Makers of storage racking move long steel profiles between stacks, jigs and hanging lines. One person must take a profile lying flat, stand it up, carry it across the bay and set it down again, all day, without bearing its weight. We need a hand-guided pneumatic manipulator arm on a floor column, with a tilting clamp. We build handling equipment and sell about 60 such arms a year to these plants.

The profile is a tapered channel, 125 mm wide, 210 mm deep and 2,870 mm long with the fork at its foot. Its centre of mass lies about 1,190 mm from that end. Held upright, it must turn freely under the arm. The bays are indoors and dusty, at 5 to 40 °C, with a concrete floor, clean dry air and no electric supply. If the air fails, the load must neither fall nor come loose, and nobody may release it in mid-air by mistake. EN 14238 applies.

We have our own welding, machining and paint shops. Local firms supply castings, forgings, cut and folded sheet, extrusions, mouldings, heat treatment, plating and standard pneumatics.

| Need | Target or limit |
|---|---|
| Payload | 60 kg |
| Greatest radius, to the tool's turning axis | 4,800 mm |
| Nearest radius | 1,500 mm or less |
| Vertical travel of the tool | 2,000 mm |
| Turning at the column | endless |
| Upright to flat | 90° in 8 s or less |
| Balance error over the lift, one setting | 40 N or less |
| Parked arm, push at the handles | holds 80 N |
| Clear height | 4,800 mm |
| Footprint | 700 × 700 mm |
| Mass without load | 700 kg or less |
| Air at the inlet | 0.7 MPa rated, 0.8 MPa most |
| Life | 400,000 picks |
| Works cost | about €16,000 |

# The design

**What the load asks of the structure**

1. **Load cases.** The worst case is the arm straight out with the profile beyond the tool axis. By my mass estimate that bends the column with about 11 kN m and the elbow with about 4.0 kN m. The pick itself is a repeated load, so welds near the clamp matter as much as the column.

2. **Bolt it to the floor.** A free-standing foot 600 mm square would need 11,000 / (9.81 × 0.3) ≈ 3,700 kg of ballast, against a 700 kg limit. I use a 25 mm base plate with four M20 anchors on a 500 mm square; pulled over a corner, one of them takes 11 / 0.707 = 16 kN. The column is 200 × 8 tube. It sees 50 MPa in the plain section, and about 75 MPa nominal beside the 80 mm hand hole.

**Reaching 4.8 m and still lifting with shop air**

3. **Split the reach.** An 800 mm offset beam carries a turret. From there come 1,550 mm links, a 150 mm head and a 2,300 mm second arm: 4,800 mm in all. Links starting at the column would be 2,350 mm long and would raise the cylinder's moment by half, to about 0.80 MPa at the same bore and lever. That isn't available.

4. **A parallelogram, not a single boom.** For 2,000 mm of lift the links swing asin(1,000 / 1,550) = 40° each way. A single boom would tip the elbow axis by that angle, and the second arm would run downhill. Two links with pins 160 mm apart keep it plumb. An adjustable lower turret pin trims out what the welding strays.

5. **One cylinder, 180 mm bore.** Load, tool, arm and links act like about 252 kg at the link ends: 252 × 9.81 × 1.55 = 3.8 kN m. With a 285 mm lever that is 13.5 kN, or 0.53 MPa. Of 0.7 MPa at the inlet, 0.61 reaches the cylinder. A 160 mm bore would need 0.67 MPa and wouldn't lift. A spring balancer was the alternative, but it can't change between empty and loaded; here two regulators do that.

6. **Anchor under the link pins.** The cylinder's lever then falls with the arm angle almost as the load's does. The ratio runs from 0.985 to 1.014 over the lift. On 2.5 kN that is about ±35 N at the tool.

7. **Link joints.** The upper turret pin carries about 50 kN at the bottom of the lift, shared by two needle bearings. With the elbow bent I estimate 32 kN on the worst one, against 83 kN static. The lower link is two 80 × 30 tubes, 186 mm apart inside, so that the upper corners of the cylinder's 180 mm square caps pass between them.

**Three swivels that turn by hand**

8. **Taper rollers with the pressure points spread outwards.** They carry bending in a short housing. The slew's 30220 pair takes about 84 kN each, the elbow's 30212 pair about 28 kN. The slew spindle is weldable S355: 11 kN m on a 100 mm seat gives 113 MPa. The elbow spindle sees 195 MPa at 60 mm, so it is 42CrMo4. I don't weld that steel; a flange with eight M10 screws joins it to the arm.

9. **No drives, only brakes.** Powered axes would cost more, and the operator steers the load by hand anyway. Spring-applied calipers close when air is lost. At a friction of 0.4 the slew holds 2 × 0.4 × 3,400 × 0.178 = 484 N m, and the elbow 260 N m. The elbow turns 150° each way, for the near radius.

**Getting a 2.9 m upright profile under the arm**

10. **Gooseneck.** The second arm is 100 × 100 × 4 tube, then an 88.9 × 3.2 round tube bent down at 380 mm radius. With the long swivel housing, the upright profile passes 26 mm under it.

11. **Column height is a compromise.** With the profile upright, the floor takes the lowest 726 mm of the lift. A taller column would free them, but raise the handles as much. Over the links' full 2,000 mm the handles' lower ends would already come to 2,119 mm, and a short operator's hands reach about 1,800. So I don't raise the column, and a 45 mm spacer on the limiter's rod ends the lift 425 mm lower. The handles' lower ends then stop at 1,694 mm and the arm's top at 3,840 mm.

**Holding and laying down the profile**

12. **Clamp.** An 80 mm cylinder gives 5,027 × 0.66 = 3.3 kN. Four rubber linings, two on each jaw, sit 340 mm apart. At a friction of 0.3, straight slip needs 2.0 kN against a weight of 589 N. But with the profile flat, the pair nearer its centre of mass carries most of it. Jaws 125 mm above the tilt axis would have that centre 10 mm from the upper pair, and a factor of 1.7, where a lifting clamp needs 2. So they sit 225 mm above the axis. The upper pair, good for 995 N, then carries 589 × 230 / 340 = 398 N: a factor of 2.5, and 2.4 at the worst tilt. It stays at 2 with the profile gripped up to 45 mm too low. A 100 mm cylinder would do as well, but load the jaws, rails, welds and the profile's flanges 56% more.

13. **Tilt.** An 80 × 225 cylinder works a crank whose shortest lever is 112 mm: 373 N m. Upright, the load's centre is 390 mm out and asks 60 × 9.81 × 0.39 = 230 N m, which leaves 143 N m for the cradle. Part way down it asks up to 284 N m, but there the lever is longer. A reducer and throttles slow the overrunning load.

14. **Portal.** Posts, legs and top beam have 4 mm walls because the load's moment runs through them. The boom and cabinet stand have 2.5 mm.

**Air, and what happens without it**

15. **One hose path through the axes.** Air runs up the column, through a rotary union and the hollow slew spindle, and along the beam to the turret's filter and 10-litre tank. A bundle follows one bar of the lower link, passes the 25 mm bore of the elbow spindle and ends at a six-passage union. Both endless axes thus have no hose to wind up.

16. **Fail shut.** A normally shut valve screwed into the lift cylinder holds the load. Tilt and clamp have piloted non-return valves. Release takes two hands, and a pressure valve allows it only once the load rests.

**Making sixty a year**

- Structure: sawn tube and laser-cut S355, welded. Castings would need patterns that 60 a year don't repay.
- Pin and bearing seats in turret, links and elbow head: finished after welding, since welding moves them.
- Spindles, housings and cylinder caps: turned; the caps' squares are milled. Calipers: milled aluminium.
- Covers and cabinet: folded or rolled DC01.
- Bought: bearings, seals, small cylinders, valves, unions, buffers and tank.

**Assembly and service**

1. Weld, machine and paint the structures.
2. Build the slew housing with its bearings onto the turret's spindle; anchor the column, bolt the housing on and plug the tubes in through the hand hole.
3. Fit the slew brake, tank and valves to the turret. Shim and pin the links, then the head, then the lift cylinder.
4. Fit the elbow spindle from above and bolt on the second arm. Its screws can be retightened in place. The elbow's brake follows.
5. Bolt on the tool's portal, then fit its brake, tilt cylinder, cradle, handles and cabinet. Hoses are drawn in as the joints close.
6. Set pressures, throttles and the plumb of the elbow. The swivels have grease nipples.

**Check against the brief**

- Payload: not shown yet. At the worst lever the lift needs 0.53 / 0.985 + 0.03 = 0.57 of the 0.61 MPa, and the 252 kg are my estimate. The moving pieces must be added up, and breakaway friction tested; more than about 20 kg on top would call for a larger bore. I allow 0.03 MPa for friction, which is 140 N at the tool.
- Greatest radius: met at mid-lift. At the top of the lift it is 4,689 mm and at the bottom 4,434 mm, so missed there. I ask the buyer whether that will do; a longer arm would load the elbow more.
- Nearest radius: met, 1,257 mm at worst.
- Vertical travel: missed. The empty, upright tool has 1,575 mm, because the limiter's spacer stops the lift where the handles are still in reach. The floor takes the lowest 304 mm with the profile flat and 726 mm with it upright, which leaves 1,271 and 849 mm under load. I ask the buyer whether that will do. The tilt lever sits 403 mm above the handles' lower ends, so at the top of the lift the arm must be drawn down about 300 mm to reach it.
- Endless turning: met.
- Upright to flat: about 6 s estimated; to be tested.
- Balance error: about 35 N from the levers alone, close to the limit; to be tested with seal friction and the cylinder's own weight. With the 140 N allowed for friction it comes to 175 N, a miss. No piston seal keeps to the 5 N left, so I ask the buyer whether friction counts.
- Parked hold: sideways it is 88 N at the handles at a friction of 0.4. The pads must keep 0.37 in dust, which is to be tested. Missed up and down: there is no lift brake, and the arm gives on its shut-in air. A caliper like the elbow's must hold the upper link to the turret against (80 + 35) × 1.55 = 178 N m, balance error included; room for it has to be found. While it is closed the jaws must stay locked, because it could hold up a hanging load and the pressure valve would take that load as set down. Pushed at the far end of a flat profile, the tool swivel gives way at about 47 N.
- Clear height: met, 3,840 mm. Footprint: met, 600 mm.
- Mass: met. The estimate is 545 kg; adding up the pieces may bring it nearer 610 kg.
- No electrics: met. Air: the 0.8 MPa most is within the valves' 10 bar; whether 0.7 is enough hangs on the payload's sum.
- Dust and 5 to 40 °C: to be tested. The lift rod has a bellows, and swivels and link pins have seals, but the brake discs and the clamp's guide rods lie open.
- Upright profile under the arm: met by 26 mm, but only if gripped at the right height. Gripped 45 mm too low, it would still be held but strike the arm. The cradle needs a locating stop for the profile, which isn't in the model yet.
- Loss of air, and release in mid-air: to be tested.
- Life: to be tested. The weak spot is the crank plate, because the rod end pushes 38 mm beside it. I estimate a stress range of 120 MPa at its weld toes, against 154 allowed for 400,000 picks.
- EN 14238: to be tested.
- Cost: not costed. Welded stock sections, unpowered swivels and standard pneumatics serve it.

The model that follows still lacks the profile's locating stop and the lift brake with its lock on the jaws, and that holds up its release.

design.py (build123d, millimetres) builds the pieces and their assembly, and ends with product, the parts list, where each made piece names the folder of its shop programs. Its other words: bodies: what moves as one, the first standing still; joins: how the copies of a body hold; joints: a tree, each at 0 in the pose drawn; flexible: thin and springy; stops: copies that meet at the end of a range; loops: pins that close a linkage; springs: their two ends; cables: drawn only; order: each copy with the way it comes from, and how far; show: about six seconds of the product at work; stands: false if it is held, hung or bolted down; mounted: what a wall, door or bench holds; prop: only held or worked on; carries: the load of its use; yearly: how many are made in a year; spec: the ratings, loads, sizes and flows of such a product; aside: pushed off its place meanwhile; drives: what moves each axis; tools: tool points with their payload; tolerances: datums, sizes and fits that matter, by piece. Part 1 of 5:

FILE: design.py
"""Pneumatic column manipulator with an offset turret and a tilting clamp: 60 kg, 4,800 mm radius, 1,575 mm lift."""

import math
from collections import namedtuple

from build123d import *


# ---- Axes ----
OFFSET, LINK, HEAD_REACH, ARM = 800, 1550, 150, 2300  # slew axis, link pins, head pins, elbow axis, tool axis
PIN_Z, PIN_GAP = 3020, 160  # upper link pin, and the lower one under it
ANCHOR_DROP = 285
LIFT = 2000
LIFT_SWING = math.degrees(math.asin(LIFT / 2 / LINK))
ELBOW_SWING, TILT_SWING = 150, 90
BASE_TURN, LIFT_POSE, ELBOW_POSE, TOOL_HEADING, TILT_POSE = 23, 1, -140, 156, 6

# ---- Threads and standard parts ----
PITCH = {5: 0.8, 6: 1, 8: 1.25, 10: 1.5, 12: 1.75, 16: 2, 20: 2.5}
CLEAR = {5: 5.5, 6: 6.6, 8: 9, 10: 11, 12: 13.5, 16: 17.5}  # ISO 273, medium
HEAD_D = {5: 8.5, 6: 10, 8: 13, 10: 16, 12: 18, 16: 24, 20: 30}  # ISO 4762
KEY = {5: 4, 6: 5, 8: 6, 10: 8, 12: 10, 16: 14, 20: 17}
FLATS = {8: 13, 10: 16, 12: 18, 16: 24, 20: 30, 24: 36}  # ISO 4032
HEX_H = {8: 5.3, 16: 10}  # ISO 4017
SUNK = 2.24  # ISO 10642: head over thread
G18, G38, G12 = (9.73, 0.907), (16.66, 1.337), (20.96, 1.814)  # ISO 228: diameter, pitch
Taper = namedtuple("Taper", "bore od width cone cup roller count angle lean apex slant")  # ISO 355
B30220 = Taper(100, 180, 37, 34, 29, 18.8, 20, 15.996, 14.12, -259.299, 286.948)
B30212 = Taper(60, 110, 23.75, 22, 19, 11.8, 19, 14.931, 13.126, -170.172, 187.151)
B30208 = Taper(40, 80, 19.75, 18, 16, 9.4, 17, 13.856, 11.992, -131.026, 144.387)
RodEnd = namedtuple("RodEnd", "bore thread ball_w eye_w eye ball reach tapped neck flats hexagon")  # ISO 12240-4
EYE25 = RodEnd(25, 24, 31, 22, 60, 42.86, 94, 42, 33.5, 36, 12)
EYE20 = RodEnd(20, 20, 25, 18, 46, 34.93, 77, 33, 27.5, 30, 10)
Compact = namedtuple("Compact", "bore stroke side length holes screw through rod nose tap deep")  # ISO 21287
CLAMP_CYL = Compact(80, 50, 95.5, 104, 72, 10, 8.5, 20, 10, 12, 20)
COMPACT_CAP = 16.4
NEEDLE_OD, NEEDLE_W, NEEDLE_D, NEEDLES, NEEDLE_SEAL = 50, 30, 2.5, 36, 4  # NK 40/30: 83 kN static, against 32 kN with the elbow bent
NEEDLE_SEAT, NEEDLE_DEEP, SEAT_RELIEF, RELIEF_D = NEEDLE_OD - 0.02, NEEDLE_W + NEEDLE_SEAL + 1, 2.5, NEEDLE_OD + 0.5  # N7
WELD_NUT_H, CLIP_GROOVE, CLIP_T = 6.5, 42.5, 1.75  # DIN 929, M8; DIN 471, 45 x 1.75
WELD_FIT = 0.2  # a tube or boss in the hole that it is welded into
ELBOW_HIGH, ELBOW_OUT = 15, 23.5  # push-in elbow: height of its tube, and its mouth
STUB = 14  # push-in port of a valve
CHECK_PILOT, CHECK_OUT = 31, 20  # piloted non-return elbow: height of its pilot port, and the mouths of pilot and branch
HOLD_L, HOLD_NECK, HOLD_PORTS = 54, 24, {12: 7, 4: -10}  # the lift's holding valve, its neck through the mount, and where each tube enters
REDUCER_L = 36  # pressure reducer in the tilt cylinder's rod port

# ---- The three swivels: housing, two taper roller bearings, two seals, hollow spindle, locknut; insides ----
Swivel = namedtuple("Swivel", "bearing land seal length od way bore neck flange hub_d hub_t spigot pitch nut_d nut_h waist")
SLEW = Swivel(B30220, 150, 15, 170, 220, 160, 25, 35, 0, 315, 25, 120, 2, 130, 18, 220)
ELBOW = Swivel(B30212, 90, 12, 180, 125, 100, 25, 9, 18, 160, 24, 80, 2, 80, 11, 125)
WRIST = Swivel(B30208, 60, 8, 260, 110, 70, 22, 29, 0, 90, 22, 45, 1.5, 58, 9, 86)
# The elbow's flange: M10 beside and behind the arm, where the joint is pulled; 8 kN on the worst at 4 kN m, tightened to 38 of its 48 kN proof load
SPINDLE_PCD, SPINDLE_ANGLES = 138, (75, 105, 150, 170)
SLEW_DISC_PCD, ELBOW_DISC_PCD, WRIST_DISC_PCD, DISC_SCREWS = 200, 126, 95, 4
PEG_PCD, PEG_HOLES = 270, 12
UNION_D, UNION_STAY, UNION_SLOT, UNION_TAP, SPINDLE_TIP = 50, 45, 19, 20, 5
SLEW_UNION_L, WRIST_UNION_L = 95, 140
SLEW_LINES = ((12, 0), (4, -150), (4, 150))  # supply, and to and from the column's stop: tube, and its angle round the union
WRIST_LINES = ((8, 180), (4, -100), (4, -50), (4, 0), (4, 50), (4, 100))  # supply; lift pilot, brake, run, release and set-down signals
BODY_PORTS, ROTOR_PORTS, NIPPLE_TAP = 14, 6, 14
GREASE_NIPPLE_D = 6  # thread, major diameter
GREASE_NIPPLE_DEEP = 5.5  # length of the thread
GREASE_NIPPLE_AF = 7  # hexagon, across flats
GREASE_NIPPLE_BODY = 3  # height of the hexagon
GREASE_NIPPLE_ANGLE = 0  # the head's lean from the thread's axis
GREASE_NIPPLE_Z = 3  # height at which the head's axis leaves the thread's
GREASE_NIPPLE_OUT = 0  # along the head's axis to its foot
GREASE_NIPPLE_HEAD = 6.5  # diameter of the head's bead, which the coupler grips

# ---- Brakes: springs apply them and air lifts them; each caliper floats on two pins; insides ----
# At a friction of 0.4 they hold 480, 260 and 100 N m: a push of 100 N or more at the tool
Brake = namedtuple("Brake", "disc cylinder newtons low gap")
SLEW_BRAKE = Brake(400, Compact(100, 6, 113.5, 88, 89, 10, 8.5, 25, 14, 10, 16), 3400, -31, 1)
ELBOW_BRAKE = Brake(340, Compact(80, 6, 95.5, 78, 72, 10, 8.5, 20, 14, 10, 16), 2200, -25, 3)
WRIST_BRAKE = Brake(240, Compact(63, 6, 75.5, 68, 56.5, 8, 6.8, 16, 14, 10, 16), 1300, -25, 1)
DISC_T, PAD_INSET, PAD_D, PAD_H = 6, 22, 36, 9
CALIPER_TOP, THROAT, SLIDE_D, SLIDE_L, SLIDE_EDGE, BRACKET_T = 28, 25, 18, 54, 14, 12
SLIDE_TAP, SLIDE_SLOT = 20, 3
BRAKE_OUT = CALIPER_TOP - SLEW_BRAKE.cylinder.nose - PAD_H - DISC_T / 2

# ---- Column ----
BASE, BASE_T, ANCHOR_GRID, ANCHOR_HOLE = 600, 25, 500, 24
COLUMN_D, COLUMN_WALL, COLUMN_TOP = 200, 8, 2040
FLANGE_D, FLANGE_T, FLANGE_PCD, FLANGE_SCREWS, FLANGE_PILOT, FLANGE_BORE, PILOT_H = 315, 30, 270, 8, 200, 180, 5
GUSSETS, GUSSET_H, GUSSET_W, GUSSET_T = 8, 305, 150, 10
INLET_Z, INLET_TURN = 130, BASE_TURN + 22.5
HAND_HOLE, HAND_Z, HAND_COVER_H, HAND_COVER_ARC, HAND_SCREWS = 80, 1875, 130, 64, 110  # under the rotary union
COLUMN_STOP_Z, COLUMN_STOP_HOLES, COLUMN_STOP_WAY, COLUMN_STOP_PORTS, COLUMN_STOP_H, STOP_PAD_T = 1400, 84, 26, 12, 42, 10  # behind the column
SLEW_Z = COLUMN_TOP - PILOT_H + SLEW.length
SLEW_STAY_Z = COLUMN_TOP - PILOT_H - SLEW.nut_h - SPINDLE_TIP - UNION_STAY

# ---- Turret ----
BEAM_W, BEAM_H, BEAM_WALL, BEAM_Z, BEAM_TAIL, BEAM_MITRE = 260, 180, 6, 2265, 160, 40
TURRET_HALF, TURRET_TOP, CHEEK_T, WEB_T, LID_T = 105, 3095, 12, 8, 6
BEAM_TOP, TURRET_BACK, TURRET_FRONT = BEAM_Z + BEAM_H, OFFSET - TURRET_HALF, OFFSET + TURRET_HALF
BEAM_NOSE = TURRET_FRONT - 12
MITRE_RUN = BEAM_H * math.tan(math.radians(BEAM_MITRE))
CHEEK_OUT = BEAM_W / 2 + CHEEK_T
STRIP_W, STRIP_T, ADJUST_X, ADJUST_HIGH, ADJUST_L, ADJUST_BLOCK = 70, 25, 39, 16, 50, (30, 32, 40)
ANCHOR_PLATE, ANCHOR_SCREWS = 76, 50
VALVE_Y, VALVE_X, VALVE_HOLES = -40, 645, 34
PILOT_Z, BLOCK_Z, RELAY_Z = 3085, 2940, 2760
WATCH_Y, WATCH_HOLES, WATCH_H, BLOCK_H = {"Supply watch": -17, "Pilot watch": -42}, 42, 26, 62  # on the distributor's front
EXHAUST_AT, EXHAUST_PORTS, GAUGE_PORT = (-8, -65, 28), (26, 54), (-30, -30, 34)  # on the relay
SET_DOWN_PORTS, RELEASE_PORT = {30: -40, 44: -22}, (-30, -40, 52)  # along the set-down valve: their twins on the distributor
TANK_X, TANK_Z, TANK_D, TANK_H, TANK_FOOT, TANK_HOLES = 470, 2945, 170, 550, 114, 280
SERVICE_X, SERVICE_Z, SERVICE_INLET, SERVICE_HOLES = 795, 2640, -60, ((-27, 22), (27, -22))
BEAM_HOSE, BEAM_HOLES, TAIL_HOSE = (735, -70), (40, 50), -40

# ---- Parallelogram ----
UPPER_D, UPPER_WALL, LINK_TAIL, END_CAP_T = 100, 5, 42, 5
BAR_W, BAR_H, BAR_WALL, BAR_WIDE, BAR_NARROW, BAR_KNEES, BAR_BEND = 30, 80, 3, 108, 53, (730, 1190), 300
CLIP_X, CLIP_WAYS = (400, 680, 960, 1240), {16: (8, 10), 10: (-8, 7)}  # hose clips on the near bar; each hose across and above it
SLEEVE_HOLE, SLEEVE_BORE, THRUST_T, SIDE_PLAY = 60, 45, 2, 0.5
FORK_SHIM, CRADLE_SHIM = 2, 3  # packs of shim rings, chosen at assembly: they take up what a welded fork strays
PIN_D, PIN_FIT, PIN_TAP, END_WASHER_D, END_WASHER_T = 40, 0.02, 16, 50, 7
PIN_NIP = 0.2  # a link pin is this much shorter than its shimmed fork, so that the end washers clamp
KEEPER_W, KEEPER_T, KEEPER_PLAY, PIN_FLAT, PIN_FLAT_L = 60, 5, 0.15, 16, 6  # one plate holds both pins of a fork by the flats at their far ends
TURRET_GAP, TURRET_PIN_END, ANCHOR_PIN_END = BEAM_W - 2 * FORK_SHIM, CHEEK_OUT + STRIP_T + FORK_SHIM, CHEEK_OUT + CHEEK_T + FORK_SHIM
EYE_X, EYE_DROP, LUG_T, LUG_GAP = 1005, 232, 10, 38

# ---- Lift limiter: a smooth rod between the links slides in a bushed guide, with a buffer at each end ----
# The loaded arm without air squeezes a buffer 4 mm with 24 kN; the piston has room for 6 mm, which is 110 J
GUIDE_X, GUIDE_DROP, GUIDE_REACH, LIMIT_D, LIMIT_BUSH, LIMIT_NUT, LIMIT_THIN, LIMIT_TIP = EYE_X + 15, 127, 72, 20, 25, 18, 10, 4
TRUNNION_D, TRUNNION_HEAD, TRUNNION_FLATS, TRUNNION_SEAT, LIMIT_WAY = 45, 50, 36, 35, LIMIT_D + 0.5
LIFT_BUFFER_D, LIFT_BUFFER_L, LIFT_BUFFER_PLATE = 63, 37, 6
LIMIT_SHUT = GUIDE_REACH + LIFT_BUFFER_L + LIMIT_NUT + TRUNNION_FLATS / 2
LIMIT_THREADS = LIMIT_TIP + TRUNNION_FLATS + LIMIT_NUT + 4, LIMIT_TIP + LIMIT_THIN + LIMIT_NUT + 20  # one ends inside the spacer, one inside a buffer
LIMIT_X = GUIDE_X + PIN_GAP * LIFT / 2 / LINK + math.sqrt(LIMIT_SHUT ** 2 - (GUIDE_DROP - PIN_GAP * math.cos(math.radians(LIFT_SWING))) ** 2)
LIMIT_SPACER, LIMIT_SPACER_D, LIMIT_RUN = 45, 32, LIMIT_X - GUIDE_X  # the spacer ends the lift with the handles' lower ends at 1,694
LIFT_TOP = math.degrees(math.asin((LIMIT_RUN ** 2 + GUIDE_DROP ** 2 + PIN_GAP ** 2 - (LIMIT_SHUT + LIMIT_SPACER) ** 2)
                                  / (2 * PIN_GAP * math.hypot(LIMIT_RUN, GUIDE_DROP))) - math.atan2(GUIDE_DROP, LIMIT_RUN))

# ---- Lift cylinder, along its axis from the anchor pin; inside ----
BORE = 180
BARREL_WALL, BARREL_L, ROD_D, ROD_STUD, PISTON_L, PISTON_WEB = 5, 450, 35, 48, 40, 14
CAP_SIDE, CAP_R, CAP_BLEND, CAP_T, CAP_SPIGOT, NOSE_D, NOSE_L = 180, 15, 30, 20, 10, 60, 18
STEM_L, MOUNT_T, TIE_GRID, TIE_D, TIE_END, PORT_AT = 130, 12, 150, 12, 18, (38, -62)
REAR_CAP_Z = STEM_L + MOUNT_T
BARREL_Z = REAR_CAP_Z + CAP_T
FRONT_CAP_Z = BARREL_Z + BARREL_L + CAP_T

# ---- Elbow head, from its upper pin ----
HEAD_W, HEAD_T, HEAD_TOP, HEAD_R, HEAD_WEB_X, RIB_T, RIB_Z, HOUSING_TOP = 154, 10, 88, 43, 69, 10, (-37, 70), 94
HEAD_OUT, RIB_R = HEAD_W / 2 + HEAD_T, 60
HEAD_GAP, HEAD_PIN_END = HEAD_W - 2 * FORK_SHIM, HEAD_OUT + FORK_SHIM
SHEET, SHEET_R = 1.5, 1.5
FOLD = SHEET + SHEET_R
COVER_X, COVER_TOP, COVER_KNEE, COVER_SLOPE, COVER_SCREWS = 229, 92, -125, 24, ((105, -70), (158, -25))
BRAKE_VALVE_AT, BRAKE_VALVE_HOLES = (0, 57), 44
BRIDGE_X, BRIDGE_Z, BRIDGE_W, STOP_POST = -40, 128, 34, (32, 45)  # the elbow's stop, over the upper link
ELBOW_BUFFER_D, ELBOW_BUFFER_L, ELBOW_BUFFER_Z = 35, 30, 27  # the loaded arm at 0.5 m/s squeezes it 9 mm with 4.7 kN

# ---- Second arm, from the elbow axis at the height of its centre line ----
ARM_SIDE, ARM_WALL, ARM_TAIL, ARM_BOX, COLLAR_T, BULKHEAD_X, BUNDLE_HOLE = 100, 4, 38, 1495, 8, 62, 36
NECK_D, NECK_WALL, NECK_R, NECK_DROP, NECK_LAP = 88.9, 3.2, 380, 830, 150
NECK_END, PLUG_WELD = ARM_BOX - NECK_LAP, 10
TOOL_FLANGE, TOOL_FLANGE_T, TOOL_PCD, TOOL_SCREWS, TOOL_PILOT, TOOL_BORE = 150, 16, 128, 6, 95, 80
WRIST_STAY_Z = PILOT_H + WRIST.nut_h + SPINDLE_TIP + UNION_STAY - NECK_DROP

# ---- Tool, from the top of its portal; x points away from the operator ----
TUBE, TUBE_WALL, POST_Y, PIVOT_X, PIVOT_Z, LEG_ANGLE, LEG_TAIL = 50, 2.5, 205, 205, -900, 38, 38
PORTAL_WALL = 4  # top beam, posts and legs carry the load's moment to the swivel: EN 10219, 50 x 50 x 4
KNEE_Z = PIVOT_Z + PIVOT_X / math.tan(math.radians(LEG_ANGLE))
LEG_L = PIVOT_X / math.sin(math.radians(LEG_ANGLE))
RAIL, RAIL_WALL, CROSS_Z, MANIFOLD_Z, MANIFOLD_HOLES, LOOP_Y = 30, 3, -605, -440, 110, 90
SIGNAL_PORTS = 18  # between the manifold's two ports for the load feeler
BOSS_D, BOSS_L, SHAFT_D, BUSH_D, HOSE_HOLE, MANIFOLD_WAY = 35, 56, 20, 23, 30, 24
BOOM_Z, HANDLE_X, HANDLE_Y, HANDLE_LOW, HANDLE_D, HANDLE_WALL, HANDLE_R = -1.5 * TUBE, -600, 293, -960, 25, 3, 55
CLAMP_L, CLAMP_W, CLAMP_HALF, CLAMP_HOLES, CLAMP_COVER = 70, 30, 24, 45, 8  # DIN 3015-2, heavy series, for 25 mm tube: M10
CLAMP_Y, BOOM_PLATE_T = 38, 12
BOOM_END = HANDLE_X + CLAMP_HALF + BOOM_PLATE_T
STAY_X, STAY_Y, STAY, STAY_WALL, STRAP_T = -510, 203, 20, 2, 6
STAY_SPAN = math.hypot(STAY_X - HANDLE_X, HANDLE_Y - STAY_Y)
STATION_Z, STATION_L, STATION_HOLES = (-190, -520, -835), 125, 60
STOP_Z, STOP_HOLES, STOP_L, STOP_W, STOP_PORTS = (-926, -300), 20, 44, 34, (12, 25)  # the stop buttons face the operator, past the grips
SELECTOR_Z, LEVER_Z, PRESELECTOR_Z, GUARD_GAP, STAY_HOSE = (-375, -645), -557, -725, 60, (24, 8)
CABINET_W, CABINET_H, CABINET_D, CABINET_X, CABINET_Z, DOOR_D, DOOR_GAP = 410, 345, 120, -260, 10, 18, 2
STAND_X, STAND_HOLES = -315, (64, 340)
HINGE_X, HINGE_R, HINGE_HOLES, HINGE_SET, LOCK_Y = 130, 6, 36, 17, 128
CABINET_UNITS = {"empty": (-70, 10), "loaded": (10, 10), "logic": (140, 90), "valves": (135, -70)}
FEED_PORTS, SHUTTLE_PORTS = {"empty": 9, "loaded": 23}, {"empty": -6, "loaded": -22}  # each regulator has its own, on valve island and logic block
LOOP_HOLE, LEFT_HOLE, BRAKE_HOLE, RIGHT_HOLE, GAUGE_AT = (-170, 40), (-178, -5), (80, -5), (-30, 85), ((140, 35), (95, 35))
TILT_BORE, TILT_STROKE, TILT_BODY, TILT_SIDE, TILT_CAP, TILT_HOLES, TILT_ROD, TILT_NOSE, TILT_EYE = 80, 225, 353, 94, 43, 72, 25, 46, 36  # ISO 15552
TILT_Y, TILT_LEAN, EAR_T, EAR_GAP, EAR_H, EAR_PIN, CRANK_BOSS = 128, 6, 8, 51, 26, 16, 40
TILT_SHUT = TILT_EYE + TILT_BODY + TILT_NOSE + 10 + EYE20.reach
CRANK = TILT_STROKE / math.sqrt(2)

# ---- Cradle and clamp, from the tilt axis with the load upright ----
CRADLE_Y, CRADLE_T, PLATE_T, RAIL_X, CLAMP_Z, RAIL_GAP, RAIL_TAIL, GUIDE_GAP, GUIDE_ROD, JAW_BUSH = 160, 12, 12, 250, 225, 110, 250, 40, 16, 22
CRADLE_WALL = 4  # the tube holds the crank plate square against the rod end, which pushes beside it: EN 10219, 50 x 50 x 4
CLAMP_RAIL_WALL = 4  # the rails close the clamp's force between its jaws: EN 10219, 30 x 30 x 4
FINGER_W, FINGER_PLAY = 10, 0.5  # the fixed jaw reaches round each rail, and is welded to three of its faces
GRIP_X, LOAD_W, LOAD_WEB, LOAD_FOOT, LOAD_TIP, JAW_OPEN = 335, 125, 463, -795, 1965, 40
LINING, LINING_Z, LINING_T = (70, 50), 170, 6  # the load's centre of mass lies between the linings
LEAD_T, LEAD_FLAT, LEAD_FLARE, LEAD_ANGLE = 5, 25, 35, 30
FEELER_D, FEELER_PITCH, FEELER_NOSE, FEELER_W, FEELER_PORTS, PLUNGER_D = 20, 1.5, (-8, 14), 36, (22, 36), 13  # load feeler in the fixed jaw
JAW_TOE = GRIP_X + LINING[0] / 2 + 2 + LEAD_FLAT
JAW_PLAY = 0.2  # of each bush on its rod: the bush closes as it is pressed in, and the rods' pitch strays
JAW_Y = LOAD_W / 2 + LINING_T
END_Y = JAW_Y + PLATE_T + JAW_OPEN + CLAMP_CYL.nose + CLAMP_CYL.length

UP, DOWN = (Align.CENTER, Align.CENTER, Align.MIN), (Align.CENTER, Align.CENTER, Align.MAX)
CUT = Mode.SUBTRACT
SIDES = (-1, 1)
X, Y, Z = Vector(1, 0, 0), Vector(0, 1, 0), Vector(0, 0, 1)


def polar(r, angle):
    return r * math.cos(math.radians(angle)), r * math.sin(math.radians(angle))


def square(pitch, across=None):
    return [(a * pitch / 2, b * (across or pitch) / 2) for a in SIDES for b in SIDES]


def lift_line(angle):
    """From the cylinder's anchor to the eye on the upper link."""
    return Vector(EYE_X, 0, -EYE_DROP).rotate(Axis.Y, -angle) + Z * ANCHOR_DROP


def limit_line(angle):
    """From the limiter's guide to its anchor in the lower link, as seen from the upper link."""
    return Vector(LIMIT_X - GUIDE_X, 0, GUIDE_DROP) + Vector(0, 0, -PIN_GAP).rotate(Axis.Y, angle)


def crank_pin(angle):
    return Vector(-CRANK, 0, 0).rotate(Axis.Y, angle - TILT_SWING / 2 - TILT_LEAN)


LIFT_SHORT, LIFT_NOW, LIFT_LONG = (lift_line(a).length for a in (-LIFT_SWING, LIFT_POSE, LIFT_SWING))
LIMIT_LONG, LIMIT_NOW, LIMIT_SHORT = (limit_line(a).length for a in (-LIFT_SWING, LIFT_POSE, LIFT_SWING))
ROD_NOSE = EYE25.reach + 12  # rod end and its lock nut
LIMIT_ROD = round(LIMIT_LONG + LIMIT_SHUT + LIMIT_THIN + 2 * LIMIT_TIP)
ROD_L = round((LIFT_SHORT + LIFT_LONG - BARREL_L - PISTON_L) / 2 - ROD_NOSE - BARREL_Z)  # the links' full stroke would lie midway in the barrel
PISTON_Z = LIFT_NOW - ROD_NOSE - ROD_L
TILT_TOP = crank_pin(0) + Vector(0, 0, TILT_SHUT + TILT_STROKE).rotate(Axis.Y, -TILT_LEAN)
TILT_OUT = (TILT_TOP - crank_pin(TILT_POSE)).length - TILT_SHUT


# ---- Sketches and features that many pieces share ----
def outline(*corners):
    """A face round (x, y) corners and (x, y, radius) circles, anticlockwise; a negative radius is a hollow corner."""
    rounds = [(Vector(c[0], c[1]), c[2] if len(c) > 2 else 0) for c in corners]
    lines = []
    for (a, ra), (b, rb) in zip(rounds, rounds[1:] + rounds[:1]):
        normal = (b - a).normalized().rotate(Axis.Z, -math.degrees(math.acos((ra - rb) / (b - a).length)))
        lines.append((a + normal * ra, b + normal * rb))
    edges = []
    for (p, q), (start, end) in zip(lines[-1:] + lines, lines):
        if (q - start).length > 1e-6:
            edges.append(Edge.make_tangent_arc(q, (q - p).normalized(), start))
        edges.append(Edge.make_line(start, end))
    return Face(Wire(edges))


def half_section(*corners):
    """A face beside the z axis through (diameter, z) corners; a third number is the chamfer there."""
    spots, points = [Vector(c[0] / 2, 0, c[1]) for c in corners], []
    for k, (corner, spot) in enumerate(zip(corners, spots)):
        beside = (spots[k - 1], spots[(k + 1) % len(spots)])
        points += [spot + (other - spot).normalized() * corner[2] for other in beside] if len(corner) > 2 else [spot]
    return Face(Wire.make_polygon(points))


def holes(d, *spots):
    with Locations(*spots):
        Circle(d / 2, mode=CUT)


def bolt_circle(pcd, count):
    return [polar(pcd / 2, 360 * (k + 0.5) / count) for k in range(count)]


def hollow_section(w, h, wall):
    RectangleRounded(w, h, 2 * wall)
    RectangleRounded(w - 2 * wall, h - 2 * wall, wall, mode=CUT)


def ring_section(d, wall):
    Circle(d / 2)
    Circle(d / 2 - wall, mode=CUT)


def aim(at, way, x_way=None):
    """A place whose z points along way."""
    return Location(Plane(at, x_dir=x_way, z_dir=way))


def peg(d, length, at, way, mode=Mode.ADD):
    add(Solid.make_cylinder(d / 2, length, Plane(at, z_dir=way)), mode=mode)


def drilled(d, depth, at, way):
    peg(d, depth, at, way, CUT)


def tap_drill(d, pitch=None):
    core = d - (pitch or PITCH[d])
    return round(core + 0.01, 1) if core <= 13 else round(core * 2) / 2


def tapped(d, depth, at, way):
    """A blind thread, drilled three pitches deeper."""
    core, floor = tap_drill(d), depth + 3 * PITCH[d]
    hole = Solid.revolve(half_section((0, 0), (d, 0), (d, depth), (core, depth), (core, floor), (0, floor + 0.3 * core)), 360, Axis.Z)
    add(hole.moved(aim(at, way)), mode=CUT)


def hexagon(flats, z, height, mode=Mode.ADD):
    corners = [(*polar(flats / math.sqrt(3), 60 * k), z) for k in range(6)]
    extrude(Face(Wire.make_polygon(corners)), height, dir=Z, mode=mode)


def flange(a, b, angle, shape):
    """Folds a flange up along the edge a to b of a sheet that lies to its left; shape: (along the edge, away from the bend)."""
    a, b = Vector(a), Vector(b)
    along = (b - a).normalized()
    out, hinge = along.cross(Z), Axis(a + Z * FOLD, -along)
    revolve(Face(Wire.make_polygon([a, b, b + Z * SHEET, a + Z * SHEET])), hinge, angle)
    leaf = Face(Wire.make_polygon([a + along * s + out * h for s, h in shape]))
    add(Solid.extrude(leaf, Z * SHEET).rotate(hinge, angle))


def tray_folds(w, h, depth):
    """Four sides whose inner edges meet at the corners."""
    x, y, lap, high = w / 2 - FOLD, h / 2 - FOLD, SHEET_R - 0.2, depth - FOLD
    corners = [(x, -y), (x, y), (-x, y), (-x, -y)]
    edges = [(a, b, math.dist(a, b)) for a, b in zip(corners, corners[1:] + corners[:1])]
    return [(a, b, 90, [(0, 0), (long, 0), (long + lap, lap), (long + lap, high), (-lap, high), (-lap, lap)]) for a, b, long in edges]


def cover_folds():
    """Sides and floor of the elbow cover, round its front, whose y is the head's z."""
    half = HEAD_OUT - SHEET_R
    rim = [(COVER_X - FOLD, COVER_KNEE), (50, -208), (92, -100), (92, 30), (116, 30), (116, COVER_TOP), (COVER_X - FOLD, COVER_TOP)]
    return [((-half, COVER_KNEE), (half, COVER_KNEE), 90 - COVER_SLOPE, [(0, 0), (2 * half, 0), (2 * half, 190), (0, 190)]),
            ((half, COVER_KNEE), (half, COVER_TOP), 90, [(z - COVER_KNEE, COVER_X - FOLD - x) for x, z in rim]),
            ((-half, COVER_TOP), (-half, COVER_KNEE), 90, [(COVER_TOP - z, COVER_X - FOLD - x) for x, z in rim])]


# ---- Column ----
def make_base_plate():
    with BuildPart() as plate:
        with BuildSketch():
            RectangleRounded(BASE, BASE, 30)
            holes(ANCHOR_HOLE, *square(ANCHOR_GRID))
            holes(100, (0, 0))  # drains the column
        extrude(amount=BASE_T)
    return plate.part


def make_column():
    with BuildPart() as column:
        with BuildSketch(Plane.XY.offset(BASE_T)):
            ring_section(COLUMN_D, COLUMN_WALL)
        extrude(amount=COLUMN_TOP - FLANGE_T - BASE_T)
        drilled(G12[0], 2 * COLUMN_WALL, (COLUMN_D / 2, 0, INLET_Z), -X)  # G1/2 air inlet
        drilled(8, 2 * COLUMN_WALL, (COLUMN_D / 2, 0, SLEW_STAY_Z), -X)  # stay of the rotary union
        drilled(HAND_HOLE, COLUMN_D / 4, (0, COLUMN_D / 2, HAND_Z), -Y)
        drilled(COLUMN_STOP_WAY, 2 * COLUMN_WALL, (0, COLUMN_D / 2, COLUMN_STOP_Z), -Y)
        for side in SIDES:
            drilled(6, 2 * COLUMN_WALL, (0, COLUMN_D / 2, HAND_Z + side * HAND_SCREWS / 2), -Y)
            drilled(CLEAR[8], 2 * COLUMN_WALL, (0, COLUMN_D / 2, COLUMN_STOP_Z + side * COLUMN_STOP_HOLES / 2), -Y)  # the stop pad's tap runs out here
    return column.part


def make_column_cover():
    """Rolled to the column, from its edge along y"""
    middle = Axis((0, 0, COLUMN_D / 2 + SHEET), -Y)
    with BuildPart() as cover:
        with BuildSketch(Plane.YZ):
            Rectangle(HAND_COVER_H, SHEET, align=(Align.CENTER, Align.MIN))
        revolve(axis=middle, revolution_arc=HAND_COVER_ARC)
        for side in SIDES:
            drilled(CLEAR[6], COLUMN_D, middle.position + Y * side * HAND_SCREWS / 2, -Z.rotate(Axis.Y, -HAND_COVER_ARC / 2))
    return cover.part


def make_stop_pad():
    """A flat seat for the stop station"""
    with BuildPart() as pad:
        with BuildSketch():
            RectangleRounded(COLUMN_STOP_WAY + 14, COLUMN_STOP_HOLES + 24, 4)
            holes(COLUMN_STOP_WAY, (0, 0))
            holes(6, *[(0, side * COLUMN_STOP_HOLES / 2) for side in SIDES])
        extrude(amount=STOP_PAD_T)
    return pad.part


def make_gusset():
    with BuildPart() as gusset:
        extrude(outline((12, 0), (GUSSET_W, 0), (GUSSET_W - 20, 25, 20), (8, GUSSET_H - 12, 12), (0, GUSSET_H), (0, 12)), GUSSET_T)
    return gusset.part


def make_column_flange():
    bore, floor = FLANGE_BORE, FLANGE_T - PILOT_H - 1
    with BuildPart() as ring:
        revolve(half_section((bore, 0), (FLANGE_D, 0, 1), (FLANGE_D, FLANGE_T, 1), (FLANGE_PILOT, FLANGE_T, 1), (FLANGE_PILOT, floor), (bore, floor)))
        with Locations(*bolt_circle(FLANGE_PCD, FLANGE_SCREWS)):
            Hole(CLEAR[16] / 2)
    return ring.part


# ---- Swivels; z runs from the housing's face at the hub plate towards the locknut ----
def cone_z(s):
    return s.seal + 3


def cup_z(s):
    return cone_z(s) + s.bearing.width


def tip_z(s):
    return s.length + s.nut_h + SPINDLE_TIP


def spigot_l(s):
    """On a welded spindle a quarter of the hub's bore is left for the inner fillet."""
    return PILOT_H if s.flange else round(0.75 * s.hub_t)


def hub_z(s):
    """From the housing to the far face of the hub."""
    return s.neck + s.flange + s.hub_t


def seat_d(s):
    return s.bearing.od - 0.04  # P7


def shoulder_d(s):
    return round(0.75 * s.bearing.bore + 0.25 * s.bearing.od)


def seats(s):
    """A housing's bore, from its far end back to z = 0."""
    seat = seat_d(s)
    return (seat, s.length, 1), (seat, s.length - cup_z(s)), (s.way, s.length - cup_z(s)), (s.way, cup_z(s)), (seat, cup_z(s)), (seat, 0, 1)


def grease_way(s):
    """Through the wall between the bearings, for an M6 nipple"""
    mouth, wall = (s.waist / 2, 0, s.length / 2), (s.waist - s.way) / 2
    drilled(6, min(wall + 1, NIPPLE_TAP), mouth, -X)
    drilled(tap_drill(6), wall + 1, mouth, -X)


def make_slew_housing():
    s, foot = SLEW, SLEW.length - PILOT_H
    with BuildPart() as housing:
        revolve(half_section((s.od, 0, 1), (s.od, foot - FLANGE_T, 3), (FLANGE_D, foot - FLANGE_T, 2), (FLANGE_D, foot, 1),
                             (FLANGE_PILOT - 0.1, foot), (FLANGE_PILOT - 0.1, s.length, 1), *seats(s)))
        with Locations(*bolt_circle(FLANGE_PCD, FLANGE_SCREWS)):
            Hole(8)
        for spot in bolt_circle(SLEW_DISC_PCD, DISC_SCREWS):
            tapped(8, 14, spot, Z)
        grease_way(s)
    return housing.part


def make_elbow_housing():
    with BuildPart() as housing:
        revolve(half_section((ELBOW.od, 0, 1), (ELBOW.od, ELBOW.length, 1), *seats(ELBOW)))
        grease_way(ELBOW)
    return housing.part


def make_swivel_housing():
    """Waisted between its bearings to lighten the arm"""
    s, foot = WRIST, WRIST.length - PILOT_H
    with BuildPart() as housing:
        revolve(half_section((s.od, 0, 1), (s.od, 25), (s.waist, 55), (s.waist, foot - 55), (s.od, foot - 25),
                             (s.od, foot - TOOL_FLANGE_T, 2), (TOOL_FLANGE, foot - TOOL_FLANGE_T, 1), (TOOL_FLANGE, foot, 1),
                             (TOOL_PILOT - 0.1, foot), (TOOL_PILOT - 0.1, s.length, 1), *seats(s)))
        with Locations(*bolt_circle(TOOL_PCD, TOOL_SCREWS)):
            Hole(4)
        for spot in bolt_circle(WRIST_DISC_PCD, DISC_SCREWS):
            tapped(6, 13, spot, Z)
        grease_way(s)
    return housing.part


def spindle_screws():
    return [polar(SPINDLE_PCD / 2, side * angle) for side in SIDES for angle in SPINDLE_ANGLES]


def spindle(s, union):
    """The load turns with the spindle, so both cones slide on (g6), as in a wheel hub, and only the cups are pressed."""
    face, nut, rim = -s.neck - s.flange, s.length - cone_z(s), s.hub_d - 2
    root, fit = face - spigot_l(s), s.spigot - WELD_FIT
    seat, relief, near, far = s.bearing.bore - 0.02, s.bearing.bore - 0.4, cone_z(s) + s.bearing.cone, nut - s.bearing.cone
    collar = [(rim, face, 1), (rim, -s.neck, 1), (s.land, -s.neck, 3)] if s.flange else [(s.land, face)]
    mouth = (s.bore, tip_z(s)) if union else (s.bore, tip_z(s), 2)
    with BuildPart() as shaft:
        revolve(half_section((s.bore, root, 2), (fit, root, 1), (fit, face), *collar, (s.land, cone_z(s) - 2, 1.5),
                             (shoulder_d(s), cone_z(s) - 2), (shoulder_d(s), cone_z(s)), (seat, cone_z(s), 0.8), (seat, near), (relief, near + 2),
                             (relief, far - 2), (seat, far), (seat, tip_z(s), 1.5), mouth))
        if union:
            drilled(s.bore + 2, UNION_TAP, (0, 0, tip_z(s)), -Z)  # fine thread, pitch 2, for the rotary union
        if s.flange:
            for spot in spindle_screws():
                drilled(10, s.flange, (*spot, face), Z)
            for spot in bolt_circle(ELBOW_DISC_PCD, DISC_SCREWS):
                drilled(8, s.flange, (*spot, face), Z)
    return shaft.part


def make_slew_spindle():
    return spindle(SLEW, union=True)


def make_elbow_spindle():
    return spindle(ELBOW, union=False)


def make_swivel_spindle():
    return spindle(WRIST, union=True)


def seal_ring(s):
    """Lies between locknut and bearing, and is the land of the second seal."""
    bore, high = s.bearing.bore + 0.2, cone_z(s) + 1
    with BuildPart() as ring:
        revolve(half_section((bore, 0, 0.5), (shoulder_d(s), 0), (shoulder_d(s), 2), (s.land, 2, 1.5), (s.land, high, 0.5), (bore, high, 0.5)))
    return ring.part


def make_slew_seal_ring():
    return seal_ring(SLEW)


def make_elbow_seal_ring():
    return seal_ring(ELBOW)


def make_swivel_seal_ring():
    return seal_ring(WRIST)


def hub_plate(s, screws=()):
    with BuildPart() as plate:
        revolve(half_section((s.spigot, 0, 1), (s.hub_d, 0, 1), (s.hub_d, s.hub_t, 1), (s.spigot, s.hub_t, 1)))
        for spot in screws:
            drilled(CLEAR[10], s.hub_t, spot, Z)
    return plate.part


def make_slew_hub():
    return hub_plate(SLEW)


def make_elbow_hub():
    return hub_plate(ELBOW, spindle_screws())


def make_swivel_hub():
    return hub_plate(WRIST)


# ---- Brakes ----
def make_slew_disc():
    with BuildPart() as disc:
        with BuildSketch():
            Circle(SLEW_BRAKE.disc / 2)
            holes(SLEW.land + 20, (0, 0))
            holes(CLEAR[8], *bolt_circle(SLEW_DISC_PCD, DISC_SCREWS))
            holes(13, *bolt_circle(PEG_PCD, PEG_HOLES))  # for stop pegs where a site limits the swing
        extrude(amount=DISC_T)
    return disc.part


def make_elbow_disc():
    with BuildPart() as disc:
        with BuildSketch():
            Circle(ELBOW_BRAKE.disc / 2)
            holes(ELBOW.land + 10, (0, 0))
        extrude(amount=DISC_T)
        with Locations(*[aim(spot, -Z) for spot in bolt_circle(ELBOW_DISC_PCD, DISC_SCREWS)]):
            CounterSinkHole(CLEAR[8] / 2, SUNK * 4, counter_sink_angle=90)
    return disc.part


def make_swivel_disc():
    with BuildPart() as disc:
        with BuildSketch():
            Circle(WRIST_BRAKE.disc / 2)
            holes(WRIST.land + 10, (0, 0))
            holes(CLEAR[6], *bolt_circle(WRIST_DISC_PCD, DISC_SCREWS))
        extrude(amount=DISC_T)
    return disc.part


def pad_r(b):
    return b.disc / 2 - PAD_INSET


def caliper_half(b):
    return math.ceil(b.cylinder.side / 2)


def slide_spots(b):
    return [(caliper_half(b) + SLIDE_EDGE, side * (caliper_half(b) - SLIDE_EDGE)) for side in SIDES]


def caliper(b):
    """The pads lie on z, the disc's middle is z = 0, and x points away from the disc's axis."""
    half, anvil, roof = caliper_half(b), -DISC_T / 2 - PAD_H, DISC_T + 1
    back = half + 2 * SLIDE_EDGE
    with BuildPart() as body:
        with BuildSketch(Plane.XZ):
            add(outline((-half, b.low), (back, b.low), (back, CALIPER_TOP), (-half, CALIPER_TOP)))
            with Locations((0, (anvil + roof) / 2)):
                SlotCenterPoint((-half, 0), (THROAT - 6, 0), roof - anvil, mode=CUT)
        extrude(amount=half, both=True)
        drilled(PAD_D, CALIPER_TOP, (0, 0, 0), Z)  # guides the moving pad
        drilled(10, -b.low, (0, 0, 0), -Z)
        with Locations(*slide_spots(b)):
            Hole(SLIDE_D / 2)
        for spot in square(b.cylinder.holes):
            tapped(b.cylinder.screw - 2, 14, (*spot, CALIPER_TOP), -Z)
    return body.part


def make_slew_caliper():
    return caliper(SLEW_BRAKE)


def make_elbow_caliper():
    return caliper(ELBOW_BRAKE)


def make_swivel_caliper():
    return caliper(WRIST_BRAKE)


def make_caliper_pin():
    d = SLIDE_D - 0.1
    with BuildPart() as slide_pin:
        revolve(half_section((0, 0), (d, 0, 0.3), (d, SLIDE_L, 1), (0, SLIDE_L)))
        tapped(10, SLIDE_TAP, (0, 0, 0), Z)
        with Locations((0, 0, SLIDE_L)):
            Box(SLIDE_SLOT, SLIDE_D, SLIDE_SLOT, align=DOWN, mode=CUT)  # a driver holds it here
    return slide_pin.part


def hub_bracket(b, s):
    """Stands out from a hub's rim, and carries the caliper's pins."""
    half, spots = min(caliper_half(b), s.hub_d / 3), [(pad_r(b) + x, y) for x, y in slide_spots(b)]
    with BuildPart() as bracket:
        with BuildSketch():
            add(outline((s.hub_d / 3, -half), *[(*spot, SLIDE_EDGE) for spot in spots], (s.hub_d / 3, half)))
            holes(s.hub_d, (0, 0))
            holes(CLEAR[10], *spots)
        extrude(amount=BRACKET_T)
    return bracket.part


def make_slew_bracket():
    return hub_bracket(SLEW_BRAKE, SLEW)


def make_swivel_bracket():
    return hub_bracket(WRIST_BRAKE, WRIST)


def make_elbow_bracket():
    """Reaches from the head's side round the brake cylinder; from the elbow axis."""
    b = ELBOW_BRAKE
    spots, near = [(pad_r(b) + x, y) for x, y in slide_spots(b)], HEAD_REACH - HEAD_WEB_X - WEB_T
    inner, outer = spots[0][0] - 12, spots[0][0] + 20
    with BuildPart() as bracket:
        with BuildSketch():
            add(outline((HEAD_OUT, near), (inner - 15, near - 15, -15), (inner + 6, 6 - caliper_half(b), 6), (outer - 6, 6 - caliper_half(b), 6),
                        (outer - 40, near - 10, 40), (HEAD_OUT, near + 36)))
            holes(CLEAR[10], *spots)
        extrude(amount=BRACKET_T)
    return bracket.part


# ---- Offset beam and turret ----
def make_offset_beam():
    with BuildPart() as beam:
        with BuildSketch(Plane.YZ.offset(-BEAM_TAIL)):
            hollow_section(BEAM_W, BEAM_H, BEAM_WALL)
        extrude(amount=BEAM_TAIL + BEAM_NOSE)
        split(bisect_by=Plane((BEAM_NOSE, 0, BEAM_H / 2), z_dir=X.rotate(Axis.Y, BEAM_MITRE)), keep=Keep.BOTTOM)
        drilled(BEAM_HOLES[0], BEAM_WALL, (0, 0, -BEAM_H / 2), Z)  # hose ways
        drilled(BEAM_HOLES[1], BEAM_WALL, (*BEAM_HOSE, BEAM_H / 2), -Z)
    return beam.part


def make_beam_tail():
    with BuildPart() as lid:
        with BuildSketch():
            RectangleRounded(BEAM_W - BEAM_WALL, BEAM_H - BEAM_WALL, 9)
            holes(20, (TAIL_HOSE, 0))  # hose to the slew brake
        extrude(amount=LID_T)
    return lid.part


def make_beam_nose():
    with BuildPart() as lid:
        with BuildSketch():
            RectangleRounded(BEAM_W - BEAM_WALL, round((BEAM_H - BEAM_WALL) / math.cos(math.radians(BEAM_MITRE))), 9)
        extrude(amount=LID_T)
    return lid.part


def cheek_sketch():
    """From the upper link pin."""
    low, top, mitre = BEAM_Z + 2 * BEAM_WALL - PIN_Z, TURRET_TOP - PIN_Z, (BEAM_H - 2 * BEAM_WALL) * math.tan(math.radians(BEAM_MITRE))
    add(outline((-TURRET_HALF, low), (TURRET_HALF - mitre + 10, low), (TURRET_HALF, BEAM_TOP - PIN_Z - 12), (TURRET_HALF - 20, top - 20, 20), (-TURRET_HALF, top)))
    holes(PIN_D, (0, 0), (0, -ANCHOR_DROP))
    holes(PIN_D + 8, (0, -PIN_GAP))  # room to adjust the lower pin
    holes(12, (0, -PIN_GAP / 2))
    holes(8, *[(x, y - ANCHOR_DROP) for x, y in square(ANCHOR_SCREWS)])


def make_near_cheek():
    with BuildPart() as cheek:
        with BuildSketch():
            cheek_sketch()
            with Locations((SERVICE_X - OFFSET, SERVICE_Z - PIN_Z)):
                holes(6, *SERVICE_HOLES)
                holes(26, (SERVICE_INLET, 0))
        extrude(amount=CHEEK_T)
    return cheek.part


def make_far_cheek():
    with BuildPart() as cheek:
        with BuildSketch():
            cheek_sketch()
        extrude(amount=CHEEK_T)
    return cheek.part


def make_turret_back():
    with BuildPart() as back:
        with BuildSketch():
            Rectangle(BEAM_W, TURRET_TOP - BEAM_TOP, align=(Align.CENTER, Align.MIN))
            with Locations((VALVE_Y - 38, BLOCK_Z - BEAM_TOP - 12), (VALVE_Y - 32, RELAY_Z - BEAM_TOP - 50)):
                RectangleRounded(50, 90, 20, mode=CUT)  # hose windows
        extrude(amount=WEB_T)
    return back.part


def make_valve_plate():
    """From the turret's back at the height of the tank's middle."""
    foot = TANK_X + TANK_FOOT - TURRET_BACK
    with BuildPart() as plate:
        with BuildSketch():
            add(outline((0, -230), (0, TURRET_TOP - TANK_Z), (-22, 155, 10), (foot - 8, 155, 10), (foot - 8, -200, 10)))
            holes(8, *[(foot, side * TANK_HOLES / 2) for side in SIDES])
            holes(CLEAR[6], *[(VALVE_X - TURRET_BACK + side * VALVE_HOLES / 2, z - TANK_Z) for z in (PILOT_Z, BLOCK_Z, RELAY_Z) for side in SIDES])
        extrude(amount=WEB_T)
    return plate.part


def make_drift_strip():
    """Swings about the upper pin and carries the lower one."""
    half = STRIP_W / 2
    with BuildPart() as strip:
        with BuildSketch():
            add(outline((0, 0, half), (5 - half, 5 - half - PIN_GAP, 5), (half - 5, 5 - half - PIN_GAP, 5)))
            holes(PIN_D, (0, 0), (0, -PIN_GAP))
            holes(15, (0, -PIN_GAP / 2))
        extrude(amount=STRIP_T)
    return strip.part


def make_adjuster_block():
    with BuildPart() as block:
        Box(*ADJUST_BLOCK, align=(Align.MIN, Align.MIN, Align.CENTER))
        drilled(16, ADJUST_BLOCK[0], (0, ADJUST_HIGH, 0), X)
    return block.part


def make_anchor_plate():
    with BuildPart() as plate:
        with BuildSketch():
            RectangleRounded(ANCHOR_PLATE, ANCHOR_PLATE, 12)
            holes(PIN_D, (0, 0))
            holes(CLEAR[8], *square(ANCHOR_SCREWS))
        extrude(amount=CHEEK_T)
    return plate.part


# ---- Parallelogram ----
def make_upper_link():
    with BuildPart() as link:
        with BuildSketch(Plane.YZ.offset(-LINK_TAIL)):
            ring_section(UPPER_D, UPPER_WALL)
        extrude(amount=LINK + 2 * LINK_TAIL)
        for x in (0, LINK):
            drilled(SLEEVE_HOLE, UPPER_D, (x, UPPER_D / 2, 0), -Y)
    return link.part


def make_link_cap():
    with BuildPart() as cap:
        with BuildSketch():
            Circle(round(UPPER_D - UPPER_WALL) / 2)
            holes(5, (0, 0))  # vent for welding
        extrude(amount=END_CAP_T)
    return cap.part


def make_link_lug():
    seat = EYE_DROP - math.sqrt(UPPER_D ** 2 - LUG_GAP ** 2) / 2
    with BuildPart() as lug:
        with BuildSketch():
            add(outline((0, 0, 34), (95, seat), (-55, seat)))
            holes(EYE25.bore, (0, 0))
            holes(TRUNNION_D, (GUIDE_X - EYE_X, EYE_DROP - GUIDE_DROP))
        extrude(amount=LUG_T)
    return lug.part


def bar_path():
    return [(-LINK_TAIL, BAR_WIDE, 0), (BAR_KNEES[0], BAR_WIDE, 0), (BAR_KNEES[1], BAR_NARROW, 0), (LINK + LINK_TAIL, BAR_NARROW, 0)]


def make_lower_bar():
    with BuildPart() as bar:
        with BuildLine():
            FilletPolyline(*bar_path(), radius=BAR_BEND)
        with BuildSketch(Plane(bar_path()[0], x_dir=Y, z_dir=X)):
            hollow_section(BAR_W, BAR_H, BAR_WALL)
        sweep()
        for x in (0, LINK):
            drilled(SLEEVE_HOLE, BEAM_W, (x, 0, 0), Y)
        drilled(TRUNNION_D, BEAM_W, (LIMIT_X, 0, 0), Y)
    return bar.part


def sleeve_half(gap):
    return gap / 2 - THRUST_T - SIDE_PLAY


def sleeve(gap):
    """A shouldered seat at each end for bearing and seal; the room between them is packed with grease."""
    half, outer = sleeve_half(gap), SLEEVE_HOLE - WELD_FIT
    floor = half - NEEDLE_DEEP
    end = [(outer, half, 0.5), (NEEDLE_SEAT, half, 0.5), (NEEDLE_SEAT, floor + SEAT_RELIEF), (RELIEF_D, floor + SEAT_RELIEF), (RELIEF_D, floor), (SLEEVE_BORE, floor)]
    with BuildPart() as tube:
        revolve(half_section(*end, *[(d, -z, *edge) for d, z, *edge in reversed(end)]))
    return tube.part


def make_long_sleeve():
    return sleeve(TURRET_GAP)


def make_short_sleeve():
    return sleeve(HEAD_GAP)


def pin(d, length, flat=False):
    with BuildPart() as shaft:
        revolve(half_section((0, -length / 2), (d - PIN_FIT, -length / 2, 1), (d - PIN_FIT, length / 2, 1), (0, length / 2)))
        for side in SIDES:
            tapped(8, PIN_TAP, (0, 0, side * length / 2), Z * -side)
        if flat:
            with Locations((PIN_FLAT, 0, -length / 2)):
                Box(d, d, PIN_FLAT_L, align=(Align.MIN, Align.CENTER, Align.MIN), mode=CUT)
    return shaft.part


def make_turret_pin():
    return pin(PIN_D, 2 * TURRET_PIN_END + KEEPER_T - PIN_NIP, flat=True)


def make_anchor_pin():
    return pin(PIN_D, 2 * ANCHOR_PIN_END - PIN_NIP)


def make_head_pin():
    return pin(PIN_D, 2 * HEAD_PIN_END + KEEPER_T - PIN_NIP, flat=True)


def make_pin_keeper():
    """From the upper pin."""
    with BuildSketch() as eye:
        Circle(PIN_D / 2 + KEEPER_PLAY)
        split(bisect_by=Plane.YZ.offset(PIN_FLAT + KEEPER_PLAY), keep=Keep.BOTTOM)
    with BuildPart() as keeper:
        with BuildSketch():
            add(outline((0, 0, KEEPER_W / 2), (0, -PIN_GAP, KEEPER_W / 2)))
            with Locations((0, 0), (0, -PIN_GAP)):
                add(eye.sketch, mode=CUT)
            holes(42, (0, -PIN_GAP / 2))  # round the drift strip's washer
        extrude(amount=KEEPER_T)
    return keeper.part


def make_eye_pin():
    return pin(EYE25.bore, LUG_GAP + 2 * LUG_T)

def make_end_washer():
    mouth = SUNK * 8
    with BuildPart() as washer:
        revolve(half_section((CLEAR[8], 0), (END_WASHER_D, 0), (END_WASHER_D, END_WASHER_T, 1.5), (mouth, END_WASHER_T), (CLEAR[8], END_WASHER_T - (mouth - CLEAR[8]) / 2)))
    return washer.part


def trunnion(grip, hole):
    """A headed pin across the limiter's rod, with two flats; z runs from the rod to the circlip."""
    d, head, groove = TRUNNION_D - 0.2, -grip / 2, grip / 2 + 1
    beyond = groove + CLIP_T + 0.1
    with BuildPart() as shaft:
        revolve(half_section((0, head - 4), (TRUNNION_HEAD, head - 4, 1), (TRUNNION_HEAD, head), (d, head), (d, groove), (CLIP_GROOVE, groove),
                             (CLIP_GROOVE, beyond), (d, beyond), (d, beyond + 4, 0.5), (0, beyond + 4)))
        with Locations(*[(side * (TRUNNION_FLATS / 2 + 5), 0, 0) for side in SIDES]):
            Box(10, TRUNNION_D, TRUNNION_SEAT, mode=CUT)
        drilled(hole, TRUNNION_D, (TRUNNION_D / 2, 0, 0), -X)
    return shaft.part


def make_limiter_anchor():
    return trunnion(2 * BAR_NARROW + BAR_W, LIMIT_D)  # M20 x 1.5


def make_limiter_guide():
    return trunnion(LUG_GAP + 2 * LUG_T, LIMIT_BUSH)


def make_limiter_bush():
    """z = 0 is the guide's flat; it reaches out of the lugs to meet the buffer."""
    bore, fit, spigot, long = LIMIT_WAY, LIMIT_BUSH + 0.05, TRUNNION_FLATS / 2 - 1, GUIDE_REACH - TRUNNION_FLATS / 2
    with BuildPart() as bush:
        revolve(half_section((bore, -spigot, 0.5), (fit, -spigot, 0.5), (fit, 0), (TRUNNION_SEAT - 1, 0), (TRUNNION_SEAT - 1, long, 1), (bore, long)))
    return bush.part


def make_limiter_spacer():
    """Between the upper stop's nut and its buffer"""
    with BuildPart() as spacer:
        revolve(half_section((LIMIT_WAY, 0, 0.5), (LIMIT_SPACER_D, 0, 0.5), (LIMIT_SPACER_D, LIMIT_SPACER, 0.5), (LIMIT_WAY, LIMIT_SPACER, 0.5)))
    return spacer.part


def make_limiter_rod():
    with BuildPart() as rod:
        Cylinder(LIMIT_D / 2, LIMIT_ROD, align=DOWN)
        chamfer(rod.edges().filter_by(GeomType.CIRCLE), 1.2)
    return rod.part


# ---- Lift cylinder ----
def make_cylinder_stem():
    """One blade on the cylinder's axis: it gives sideways, so that the cylinder follows its eye when the links twist"""
    with BuildPart() as stem:
        with BuildSketch():
            add(outline((0, 0, 42), (48, STEM_L), (-48, STEM_L)))
            holes(SLEEVE_HOLE, (0, 0))
        extrude(amount=MOUNT_T)
    return stem.part


def cap_sketch():
    """A square that passes between the lower bars, and swells on each side to seat the barrel."""
    seat = BORE / 2 + BARREL_WALL
    RectangleRounded(CAP_SIDE, CAP_SIDE, CAP_R)
    Circle(seat)
    fillet([corner for corner in vertices() if abs(Vector(corner).length - seat) < 0.1 and abs(corner.Y) > 1], CAP_BLEND)
    holes(CLEAR[TIE_D], *square(TIE_GRID))


def make_cylinder_mount():
    with BuildPart() as mount:
        with BuildSketch():
            cap_sketch()
            holes(30, PORT_AT)
        extrude(amount=MOUNT_T)
    return mount.part


def cap_spigot():
    fit, groove, top = BORE - 0.2, BORE - 4.2, CAP_T + CAP_SPIGOT
    return half_section((0, CAP_T), (fit, CAP_T), (fit, CAP_T + 3.4), (groove, CAP_T + 3.4), (groove, CAP_T + 6.6), (fit, CAP_T + 6.6), (fit, top, 1), (0, top))


def make_rear_cap():
    with BuildPart() as cap:
        with BuildSketch():
            cap_sketch()
        extrude(amount=CAP_T)
        revolve(cap_spigot())
        drilled(G12[0], CAP_T + CAP_SPIGOT, PORT_AT, Z)  # G1/2
    return cap.part


def make_front_cap():
    top = CAP_T + CAP_SPIGOT
    with BuildPart() as cap:
        with BuildSketch():
            cap_sketch()
        extrude(amount=CAP_T)
        revolve(cap_spigot())
        revolve(half_section((0, -NOSE_L), (NOSE_D, -NOSE_L, 1), (NOSE_D, 0), (0, 0)))
        revolve(half_section((0, -NOSE_L), (46, -NOSE_L), (45, 0.5 - NOSE_L), (45, 7 - NOSE_L), (ROD_D + 1, 7 - NOSE_L),  # seats of wiper and bush
                             (ROD_D + 1, top - 30), (39, top - 30), (39, top - 0.5), (40, top), (0, top)), mode=CUT)
        drilled(G38[0], top, PORT_AT, Z)  # G3/8 vent
    return cap.part


def make_barrel():
    outer = BORE + 2 * BARREL_WALL
    with BuildPart() as barrel:
        revolve(half_section((BORE, 2.5), (BORE + 2, 0), (outer, 0), (outer, BARREL_L), (BORE + 2, BARREL_L), (BORE, BARREL_L - 2.5)))
    return barrel.part
